Network installers who fill open 19-inch racks need somewhere to run patch cables up and down beside the equipment. They need a vertical cable organizer channel for 33U racks. It stands between two racks and joins them, or hangs on the last rack of a row. Bundles are tied to its front, and cords cross between front and rear with their plugs fitted. Rooms are indoor and dry; the racks are light grey.

It must run alongside all 33 units (1,466.85 mm), with 6 mm clear beyond each end. Joined racks stand 95 mm apart, upright to upright. Each upright's side face is 30 mm deep, with 7 mm holes on its centre line in the middle of every rack unit (44.45 mm pitch). The body must stay within that depth; cables may stand forward. Installers bring M6 screws, nuts and washers, tightened to 5 N m, and reach the holes from inside the upright. A 42U version will follow.

We are a general metalwork firm: machining, welding, turret and press punching, press brakes to 1,250 mm, roll forming, tube bending, plating and painting. We buy in extrusions, castings and mouldings.

| Target | Value |
|---|---|
| Yearly volume | 12,000 |
| Factory cost | $12 at most |
| Mass, for one fitter | 2.2 kg at most |
| Cable weight | 25 kg |
| Hand load on any tie or opening edge, on one rack or two | 150 N, no lasting bend |
| Bundles | two, 35 mm diameter |
| Spacing of tie points | 250 mm at most |
| Tie width | up to 8 mm |
| Distance from any height to a crossing | 150 mm at most |
| Largest plug | 30 x 25 mm |
| Edges touching cables or ties | R0.4 or more |
| Height mismatch between racks | 4 mm |
| Earth bond to rack | 0.1 ohm at most |

## Design

## What the racks and cables ask

The racks fix the width, 95 mm, and the length, 33U. They also fix where screws can go: in the middle of a rack unit, 15 mm behind the upright's front face.

Twenty-five kilograms of cable is 245 N, which I round up to 250 N. This load hangs along the channel. The harder case is a hand pulling a bundle forward with 150 N, because that bends a thin face across its width. At the end of a row, one side of that face has no rack behind it.

## A face for cables, or a box around them

| Layout | Result within the limits |
|---|---|
| Covered duct, 30 mm deep | With 1.5 mm walls front and back, 27 mm is left inside; a 35 mm bundle does not fit |
| Two side angles joined by seven crossbars | Works, but takes nine pieces and at least 14 joints, against a $12 aim |
| Channel open to the front | Holds cables, but nuts and screw ends sit beside the jackets and the flange edges face the cords |
| Channel with its web to the front | One piece; cables lie on a flat face and the nuts are behind it |

I choose the last. The flanges lie flat against the uprights and have no return lips, so a spanner reaches the nuts through the open back. Once unbolted, the channel lifts out toward the aisle.

## One pitch for screws, ties and crossings

Screws must meet the rack's holes, so the rows need a pitch in whole rack units. Six units is 266.7 mm, beyond the tie limit. Five units is 222.25 mm and fits. Seven rows span 30U and leave 1.5U, or 66.7 mm, at each end, which puts every row in the middle of a unit.

Each row has four tie slots in the web and one screw slot in each flange. A pull on a tie therefore reaches the flanges level with a screw. The six cable windows lie between the rows, away from the screws.

## Room for two bundles and a plug

The tie slots stand 20 mm apart across the web. A tie goes in through one, behind the 13 mm of steel between them, and out through the next. The two pairs put bundle centres 40 mm apart, so two 35 mm bundles lie side by side with 5 mm between them.

The windows are 140 x 50 mm. With one bundle tied in place, 27.5 mm of the window's width stays clear, enough for the plug's 25 mm side. With both bundles tied, only the 5 mm gap is left, and the fitter has to loosen a tie. Wider windows would not cure that, because the bundles themselves cover the opening. Even at the face's outer edges the bundles would leave 95 - 70 = 25 mm, the plug's own width, so I must ask the buyer whether loosening a tie is acceptable. Corners of R10 keep cords from wedging.

The longest reach to a window is from the channel's ends, 108 mm.

## How thick the face must be

Between two windows, 82.25 mm of web is left as a bridge. I treat it as a strip resting on the flanges, with the pull at mid-span:

- Moment: 150 N x 89 mm / 4 = 3,340 N mm.
- Section modulus at 1.5 mm: 82.25 x 1.5² / 6 = 30.8 mm³.
- Stress: 108 MPa.

I take 200 MPa as the yield of mild steel sheet and allow 60%, or 120 MPa. The standard for DC01 lets design count on only 140 MPa, so the coil must be ordered with 200 MPa certified. At 1.2 mm the same pull gives 169 MPa, which is too much. At 2.0 mm the channel would weigh about 2.4 kg, over the limit. So the sheet is 1.5 mm.

The same sum limits the windows. At 160 mm long they would leave 62 mm bridges and 143 MPa.

It doesn't cover a pull on the middle of a window's long edge, 19.5 mm from the bend. Spread at 45 degrees, that load bends 39 mm of sheet: 150 x 19.5 / 14.6 = 200 MPa, over what I allow. Before release, a fuller sum that counts the flange's give must show 120 MPa or less, or the edge needs a stiffening lip.

## Flanges that fit the upright

The channel is 22 mm deep. The screw slots are centred 13 mm behind the web's face, which places that face 2 mm behind the upright's front. With all the play taken up, about 1 mm remains.

A 12 mm washer on the slot's centre ends 4 mm short of the bend and 3 mm short of the flange's free edge.

One oblong, 12 x 7 mm, serves all 42 slots. Its width is the coarse clearance for M6, and its length takes an 8 mm tie. After coating, an M6 screw can move 2.9 mm each way along it.

At 5 N m a screw clamps with about 5 / (0.2 x 0.006) = 4.2 kN. If half is lost as the paint settles and friction is 0.1, seven screws hold 1.46 kN. Cable and channel together weigh 268 N. If everything slipped onto one screw, the slot's end would bear 268 / (6 x 1.5) = 30 MPa.

## Making 17,600 metres a year

Steel suits the load and the cost aim. An aluminium extrusion would be lighter, but the metal costs more and 48 openings would have to be made in a finished section. Stainless steel brings nothing in a dry room.

Yearly output is 12,000 x 1.467 m = 17,600 m, and the 42U version can use the same rolls. Our brakes are shorter than the channel, and folding elsewhere would mean 24,000 long folds a year. Roll forming from coil avoids both.

| Piece | Material | Process | What it asks of the shape |
|---|---|---|---|
| Channel, 1 off | DC01 steel, 1.5 mm | Coil slit to about 134 mm, punched flat, roll formed, cut off, brushed, masked, powder coated light grey | One constant section; inside bend radius of 1.5 mm; openings clear of bends; square ends |

The nearest opening to a bend is the screw slot, 6.5 mm from where the curve starts. That keeps the rolls from pulling it out of shape. All openings need only two punch shapes.

Windows and tie slots are brushed to R0.5 on both faces. This protects jackets and ties, and helps the powder cover the edge. A bundle may also turn back over a cut end, or a cord over a flange's rear edge. Deburring alone would not ensure the R0.4 asked there, so these edges, about 3.2 m per channel, are brushed to R0.5 too. Only the screw slots are left deburred. The coat is about 80 microns thick.

## Getting earth through the paint

Powder coat insulates. Inside each flange, a 20 x 14 mm land around the lowest screw slot is masked before coating. A toothed washer under the nut bites this land, and another under the screw's head bites the rack. The land covers an 11 mm washer at either end of the slot, with about 1 mm to spare for masking error. There is one on each side, so the bond can be made whichever flange is bolted.

## Fitting it

No bought parts ship with the channel; screws, nuts, washers and ties are the installer's.

1. Anchor and level the first rack.
2. Fit the top screw loosely, then the bottom one, then those between.
3. Bring up the second rack and screw it to the other flange.
4. Align the faces, tighten all 14 screws and measure the bond.
5. Route and tie the cables, with a loose loop at each window.

The open section twists easily until it is bolted, so it should not be loaded until step 4 is done. At a row's end, nobody should lean on a channel without braces even then.

## Check against the brief

| Target | Verdict |
|---|---|
| 12,000 a year | Served by coil, two punch shapes and one set of rolls |
| $12 | Not costed; one piece, plain steel and no supplied hardware serve it, the row-end braces and the brushing count against it |
| 2.2 kg | Met without braces: about 1.8 kg; open for a row-end channel with them |
| 33U, 95 mm gap, 30 mm depth | Met: 1,466.85 x 95 x 22 mm; play at the screws shifts the ends 3.4 mm at most, within the 6 mm clear there; the coat adds about 0.2 mm to the width, taken up as the second rack is brought in |
| 25 kg of cable | Joint met, at 250 N; sheet to be tested |
| 150 N by hand, two racks | 108 MPa at a tie by hand sum, to be tested; open at a window's long edge, where 200 MPa calls for the fuller sum or a lip, then a test |
| 150 N by hand, one rack | Missed |
| Two 35 mm bundles | Met: 40 mm between centres |
| Ties every 250 mm, 8 mm wide | Met: 222.25 mm; slot 12 mm long |
| Crossing within 150 mm | Met: 108 mm |
| 30 x 25 mm plug | Met with one bundle tied; missed with two until a tie is loosened |
| Edges R0.4 | Met: R0.5 at windows, tie slots, cut ends and the flanges' rear edges |
| 4 mm mismatch | Met: 5.8 mm between the two flanges |
| 0.1 ohm | To be tested on a bolted joint |

The one-rack case is the main weakness. A push on the window edge farther from the rack acts 69.5 mm from the bolted flange's bend. If a strip as wide as one bridge takes it all, the stress is 150 x 69.5 / 30.8 = 338 MPa; if two share it equally, 169 MPa. Even 2.0 mm sheet could reach 190 MPa, over the 120 MPa I allow, and it breaks the mass limit. I keep 1.5 mm, so a channel at a row's end must have braces behind its web that carry the free side back to the bolted flange. Their section, mass and cost have to be worked out and the braced channel tried at 150 N before release; the instructions warn against leaning on a row-end channel without braces.

Another, smaller weak spot remains. Nothing sets the cables' bend radius, so the instructions ask the installer for a loose loop at each window.

The model below doesn't have the braces. Release waits for them, for the window edges to be settled, for the buyer's answer on plugs, and for the costing and the load and earth-bond tests still open in the table.

design.py (build123d, millimetres) builds the pieces and their assembly, and ends with product, the parts list, where each made piece names the folder of its shop programs. Its other words: bodies: what moves as one, the first standing still; order: each copy with the way it comes from, and how far; stands: false if it is held, hung or bolted down; mounted: what a wall, door or bench holds; part_of: the larger machine; carries: the load of its use; yearly: how many are made in a year; spec: the ratings, loads, sizes and flows of such a product; tools: tool points with their payload.

FILE: design.py
from build123d import *

U = 44.45  # rack unit, EIA-310
LENGTH = 33 * U  # stands outside the posts with both ends free, so it takes no panel relief
WIDTH = 95
DEPTH = 22
THICKNESS = 1.5  # sheet gauge
BEND_R = THICKNESS  # inside radius
EDGE_R = 0.5  # brushed onto the edges that cables and ties pass over

# Rows of slots, with a cable window between each two
ROWS = 7
ROW_PITCH = 5 * U
WINDOW_L = 140
WINDOW_W = 50
WINDOW_R = 10

# One oblong serves for cable ties and for the M6 rack screws (ISO 273 coarse clearance)
SLOT_L = 12
SLOT_W = 7
TIE_SLOTS = 4
TIE_PITCH = 20
SCREW_DROP = 13  # web's face to the middle of the flange slots

# Earth bond: a land free of paint inside each flange, for a toothed washer (DIN 6798 A, M6)
LAND_L = 20
LAND_W = 14

CABLE_LOAD = 250  # N, hanging along the channel

WINDOWS = GridLocations(ROW_PITCH, 0, ROWS - 1, 1)
TIE_GRID = GridLocations(ROW_PITCH, TIE_PITCH, ROWS, TIE_SLOTS)
SCREW_ROW = GridLocations(ROW_PITCH, 0, ROWS, 1)
LANDS = [(SCREW_ROW.min.X, side * (WIDTH / 2 - THICKNESS), DEPTH - SCREW_DROP) for side in (-1, 1)]


def make_channel():
    with BuildPart() as channel:
        # Web and two flanges
        with BuildSketch(Plane.YZ) as section:
            Rectangle(WIDTH, DEPTH, align=(Align.CENTER, Align.MIN))
            fillet(section.vertices().group_by(Axis.Y)[-1], BEND_R + THICKNESS)
            RectangleRounded(WIDTH - 2 * THICKNESS, 2 * (DEPTH - THICKNESS), BEND_R, mode=Mode.SUBTRACT)
        extrude(amount=LENGTH / 2, both=True)

        # Cut ends and the flanges' rear edges, which cables may turn over
        ends = channel.faces().filter_by(Plane.YZ).edges()
        rear = channel.edges().filter_by(Axis.X).group_by(Axis.Z)[0]
        fillet(ends + rear, EDGE_R)

        # Cable windows and tie slots in the web
        with BuildSketch(Plane.XY.offset(DEPTH)):
            with WINDOWS:
                RectangleRounded(WINDOW_L, WINDOW_W, WINDOW_R)
            with TIE_GRID:
                SlotOverall(SLOT_L, SLOT_W)
        extrude(amount=-THICKNESS, mode=Mode.SUBTRACT)
        web = channel.faces().filter_by(Plane.XY).sort_by(Axis.Z)[-2:]
        fillet([edge for face in web for edge in face.inner_wires().edges()], EDGE_R)

        # Screw slots in both flanges
        with BuildSketch(Plane.XZ.shift_origin((0, 0, DEPTH - SCREW_DROP))):
            with SCREW_ROW:
                SlotOverall(SLOT_L, SLOT_W)
        extrude(amount=WIDTH / 2, both=True, mode=Mode.SUBTRACT)
    return channel.part


if __name__ == "__main__":
    channel = make_channel()
    assembly = Compound(children=[
        Location((0, 0, 0)) * channel,  # Channel-1
    ])

product = {
    "name": "Vertical rack cable organizer channel, 33U",
    "yearly": 12000,
    "pieces": {"Channel": {"folder": "channel", "material": "steel DC01", "finish": "#cdcee0 paint"}},
    "bodies": {"channel": ["Channel-1"]},
    "order": [{"put": ["Channel-1"]}],
    "stands": False,
    # Hangs between two racks by its 14 flange slots, on the installer's M6 screws, washers and nuts at 5 N m;
    # the screw at each bare land has a toothed washer on the land and one on the rack
    "mounted": ["Channel-1"],
    "part_of": "19-inch open rack",
    "carries": [{"on": ["Channel-1"], "newtons": CABLE_LOAD, "way": [-1, 0, 0]}],
    "spec": {
        "size": [LENGTH, WIDTH, DEPTH],
        "grams": 1800,
        "mates": [["Channel-1", f"holes {ROW_PITCH:g}"]],  # each flange's slots, on the side of a rack upright
        # A fixed fitting with no handle or latch, unbolted and lifted out by its windows
        "swap": {"pull": [0, 0, 1], "grip": "Channel-1", "tools": True},
    },
}
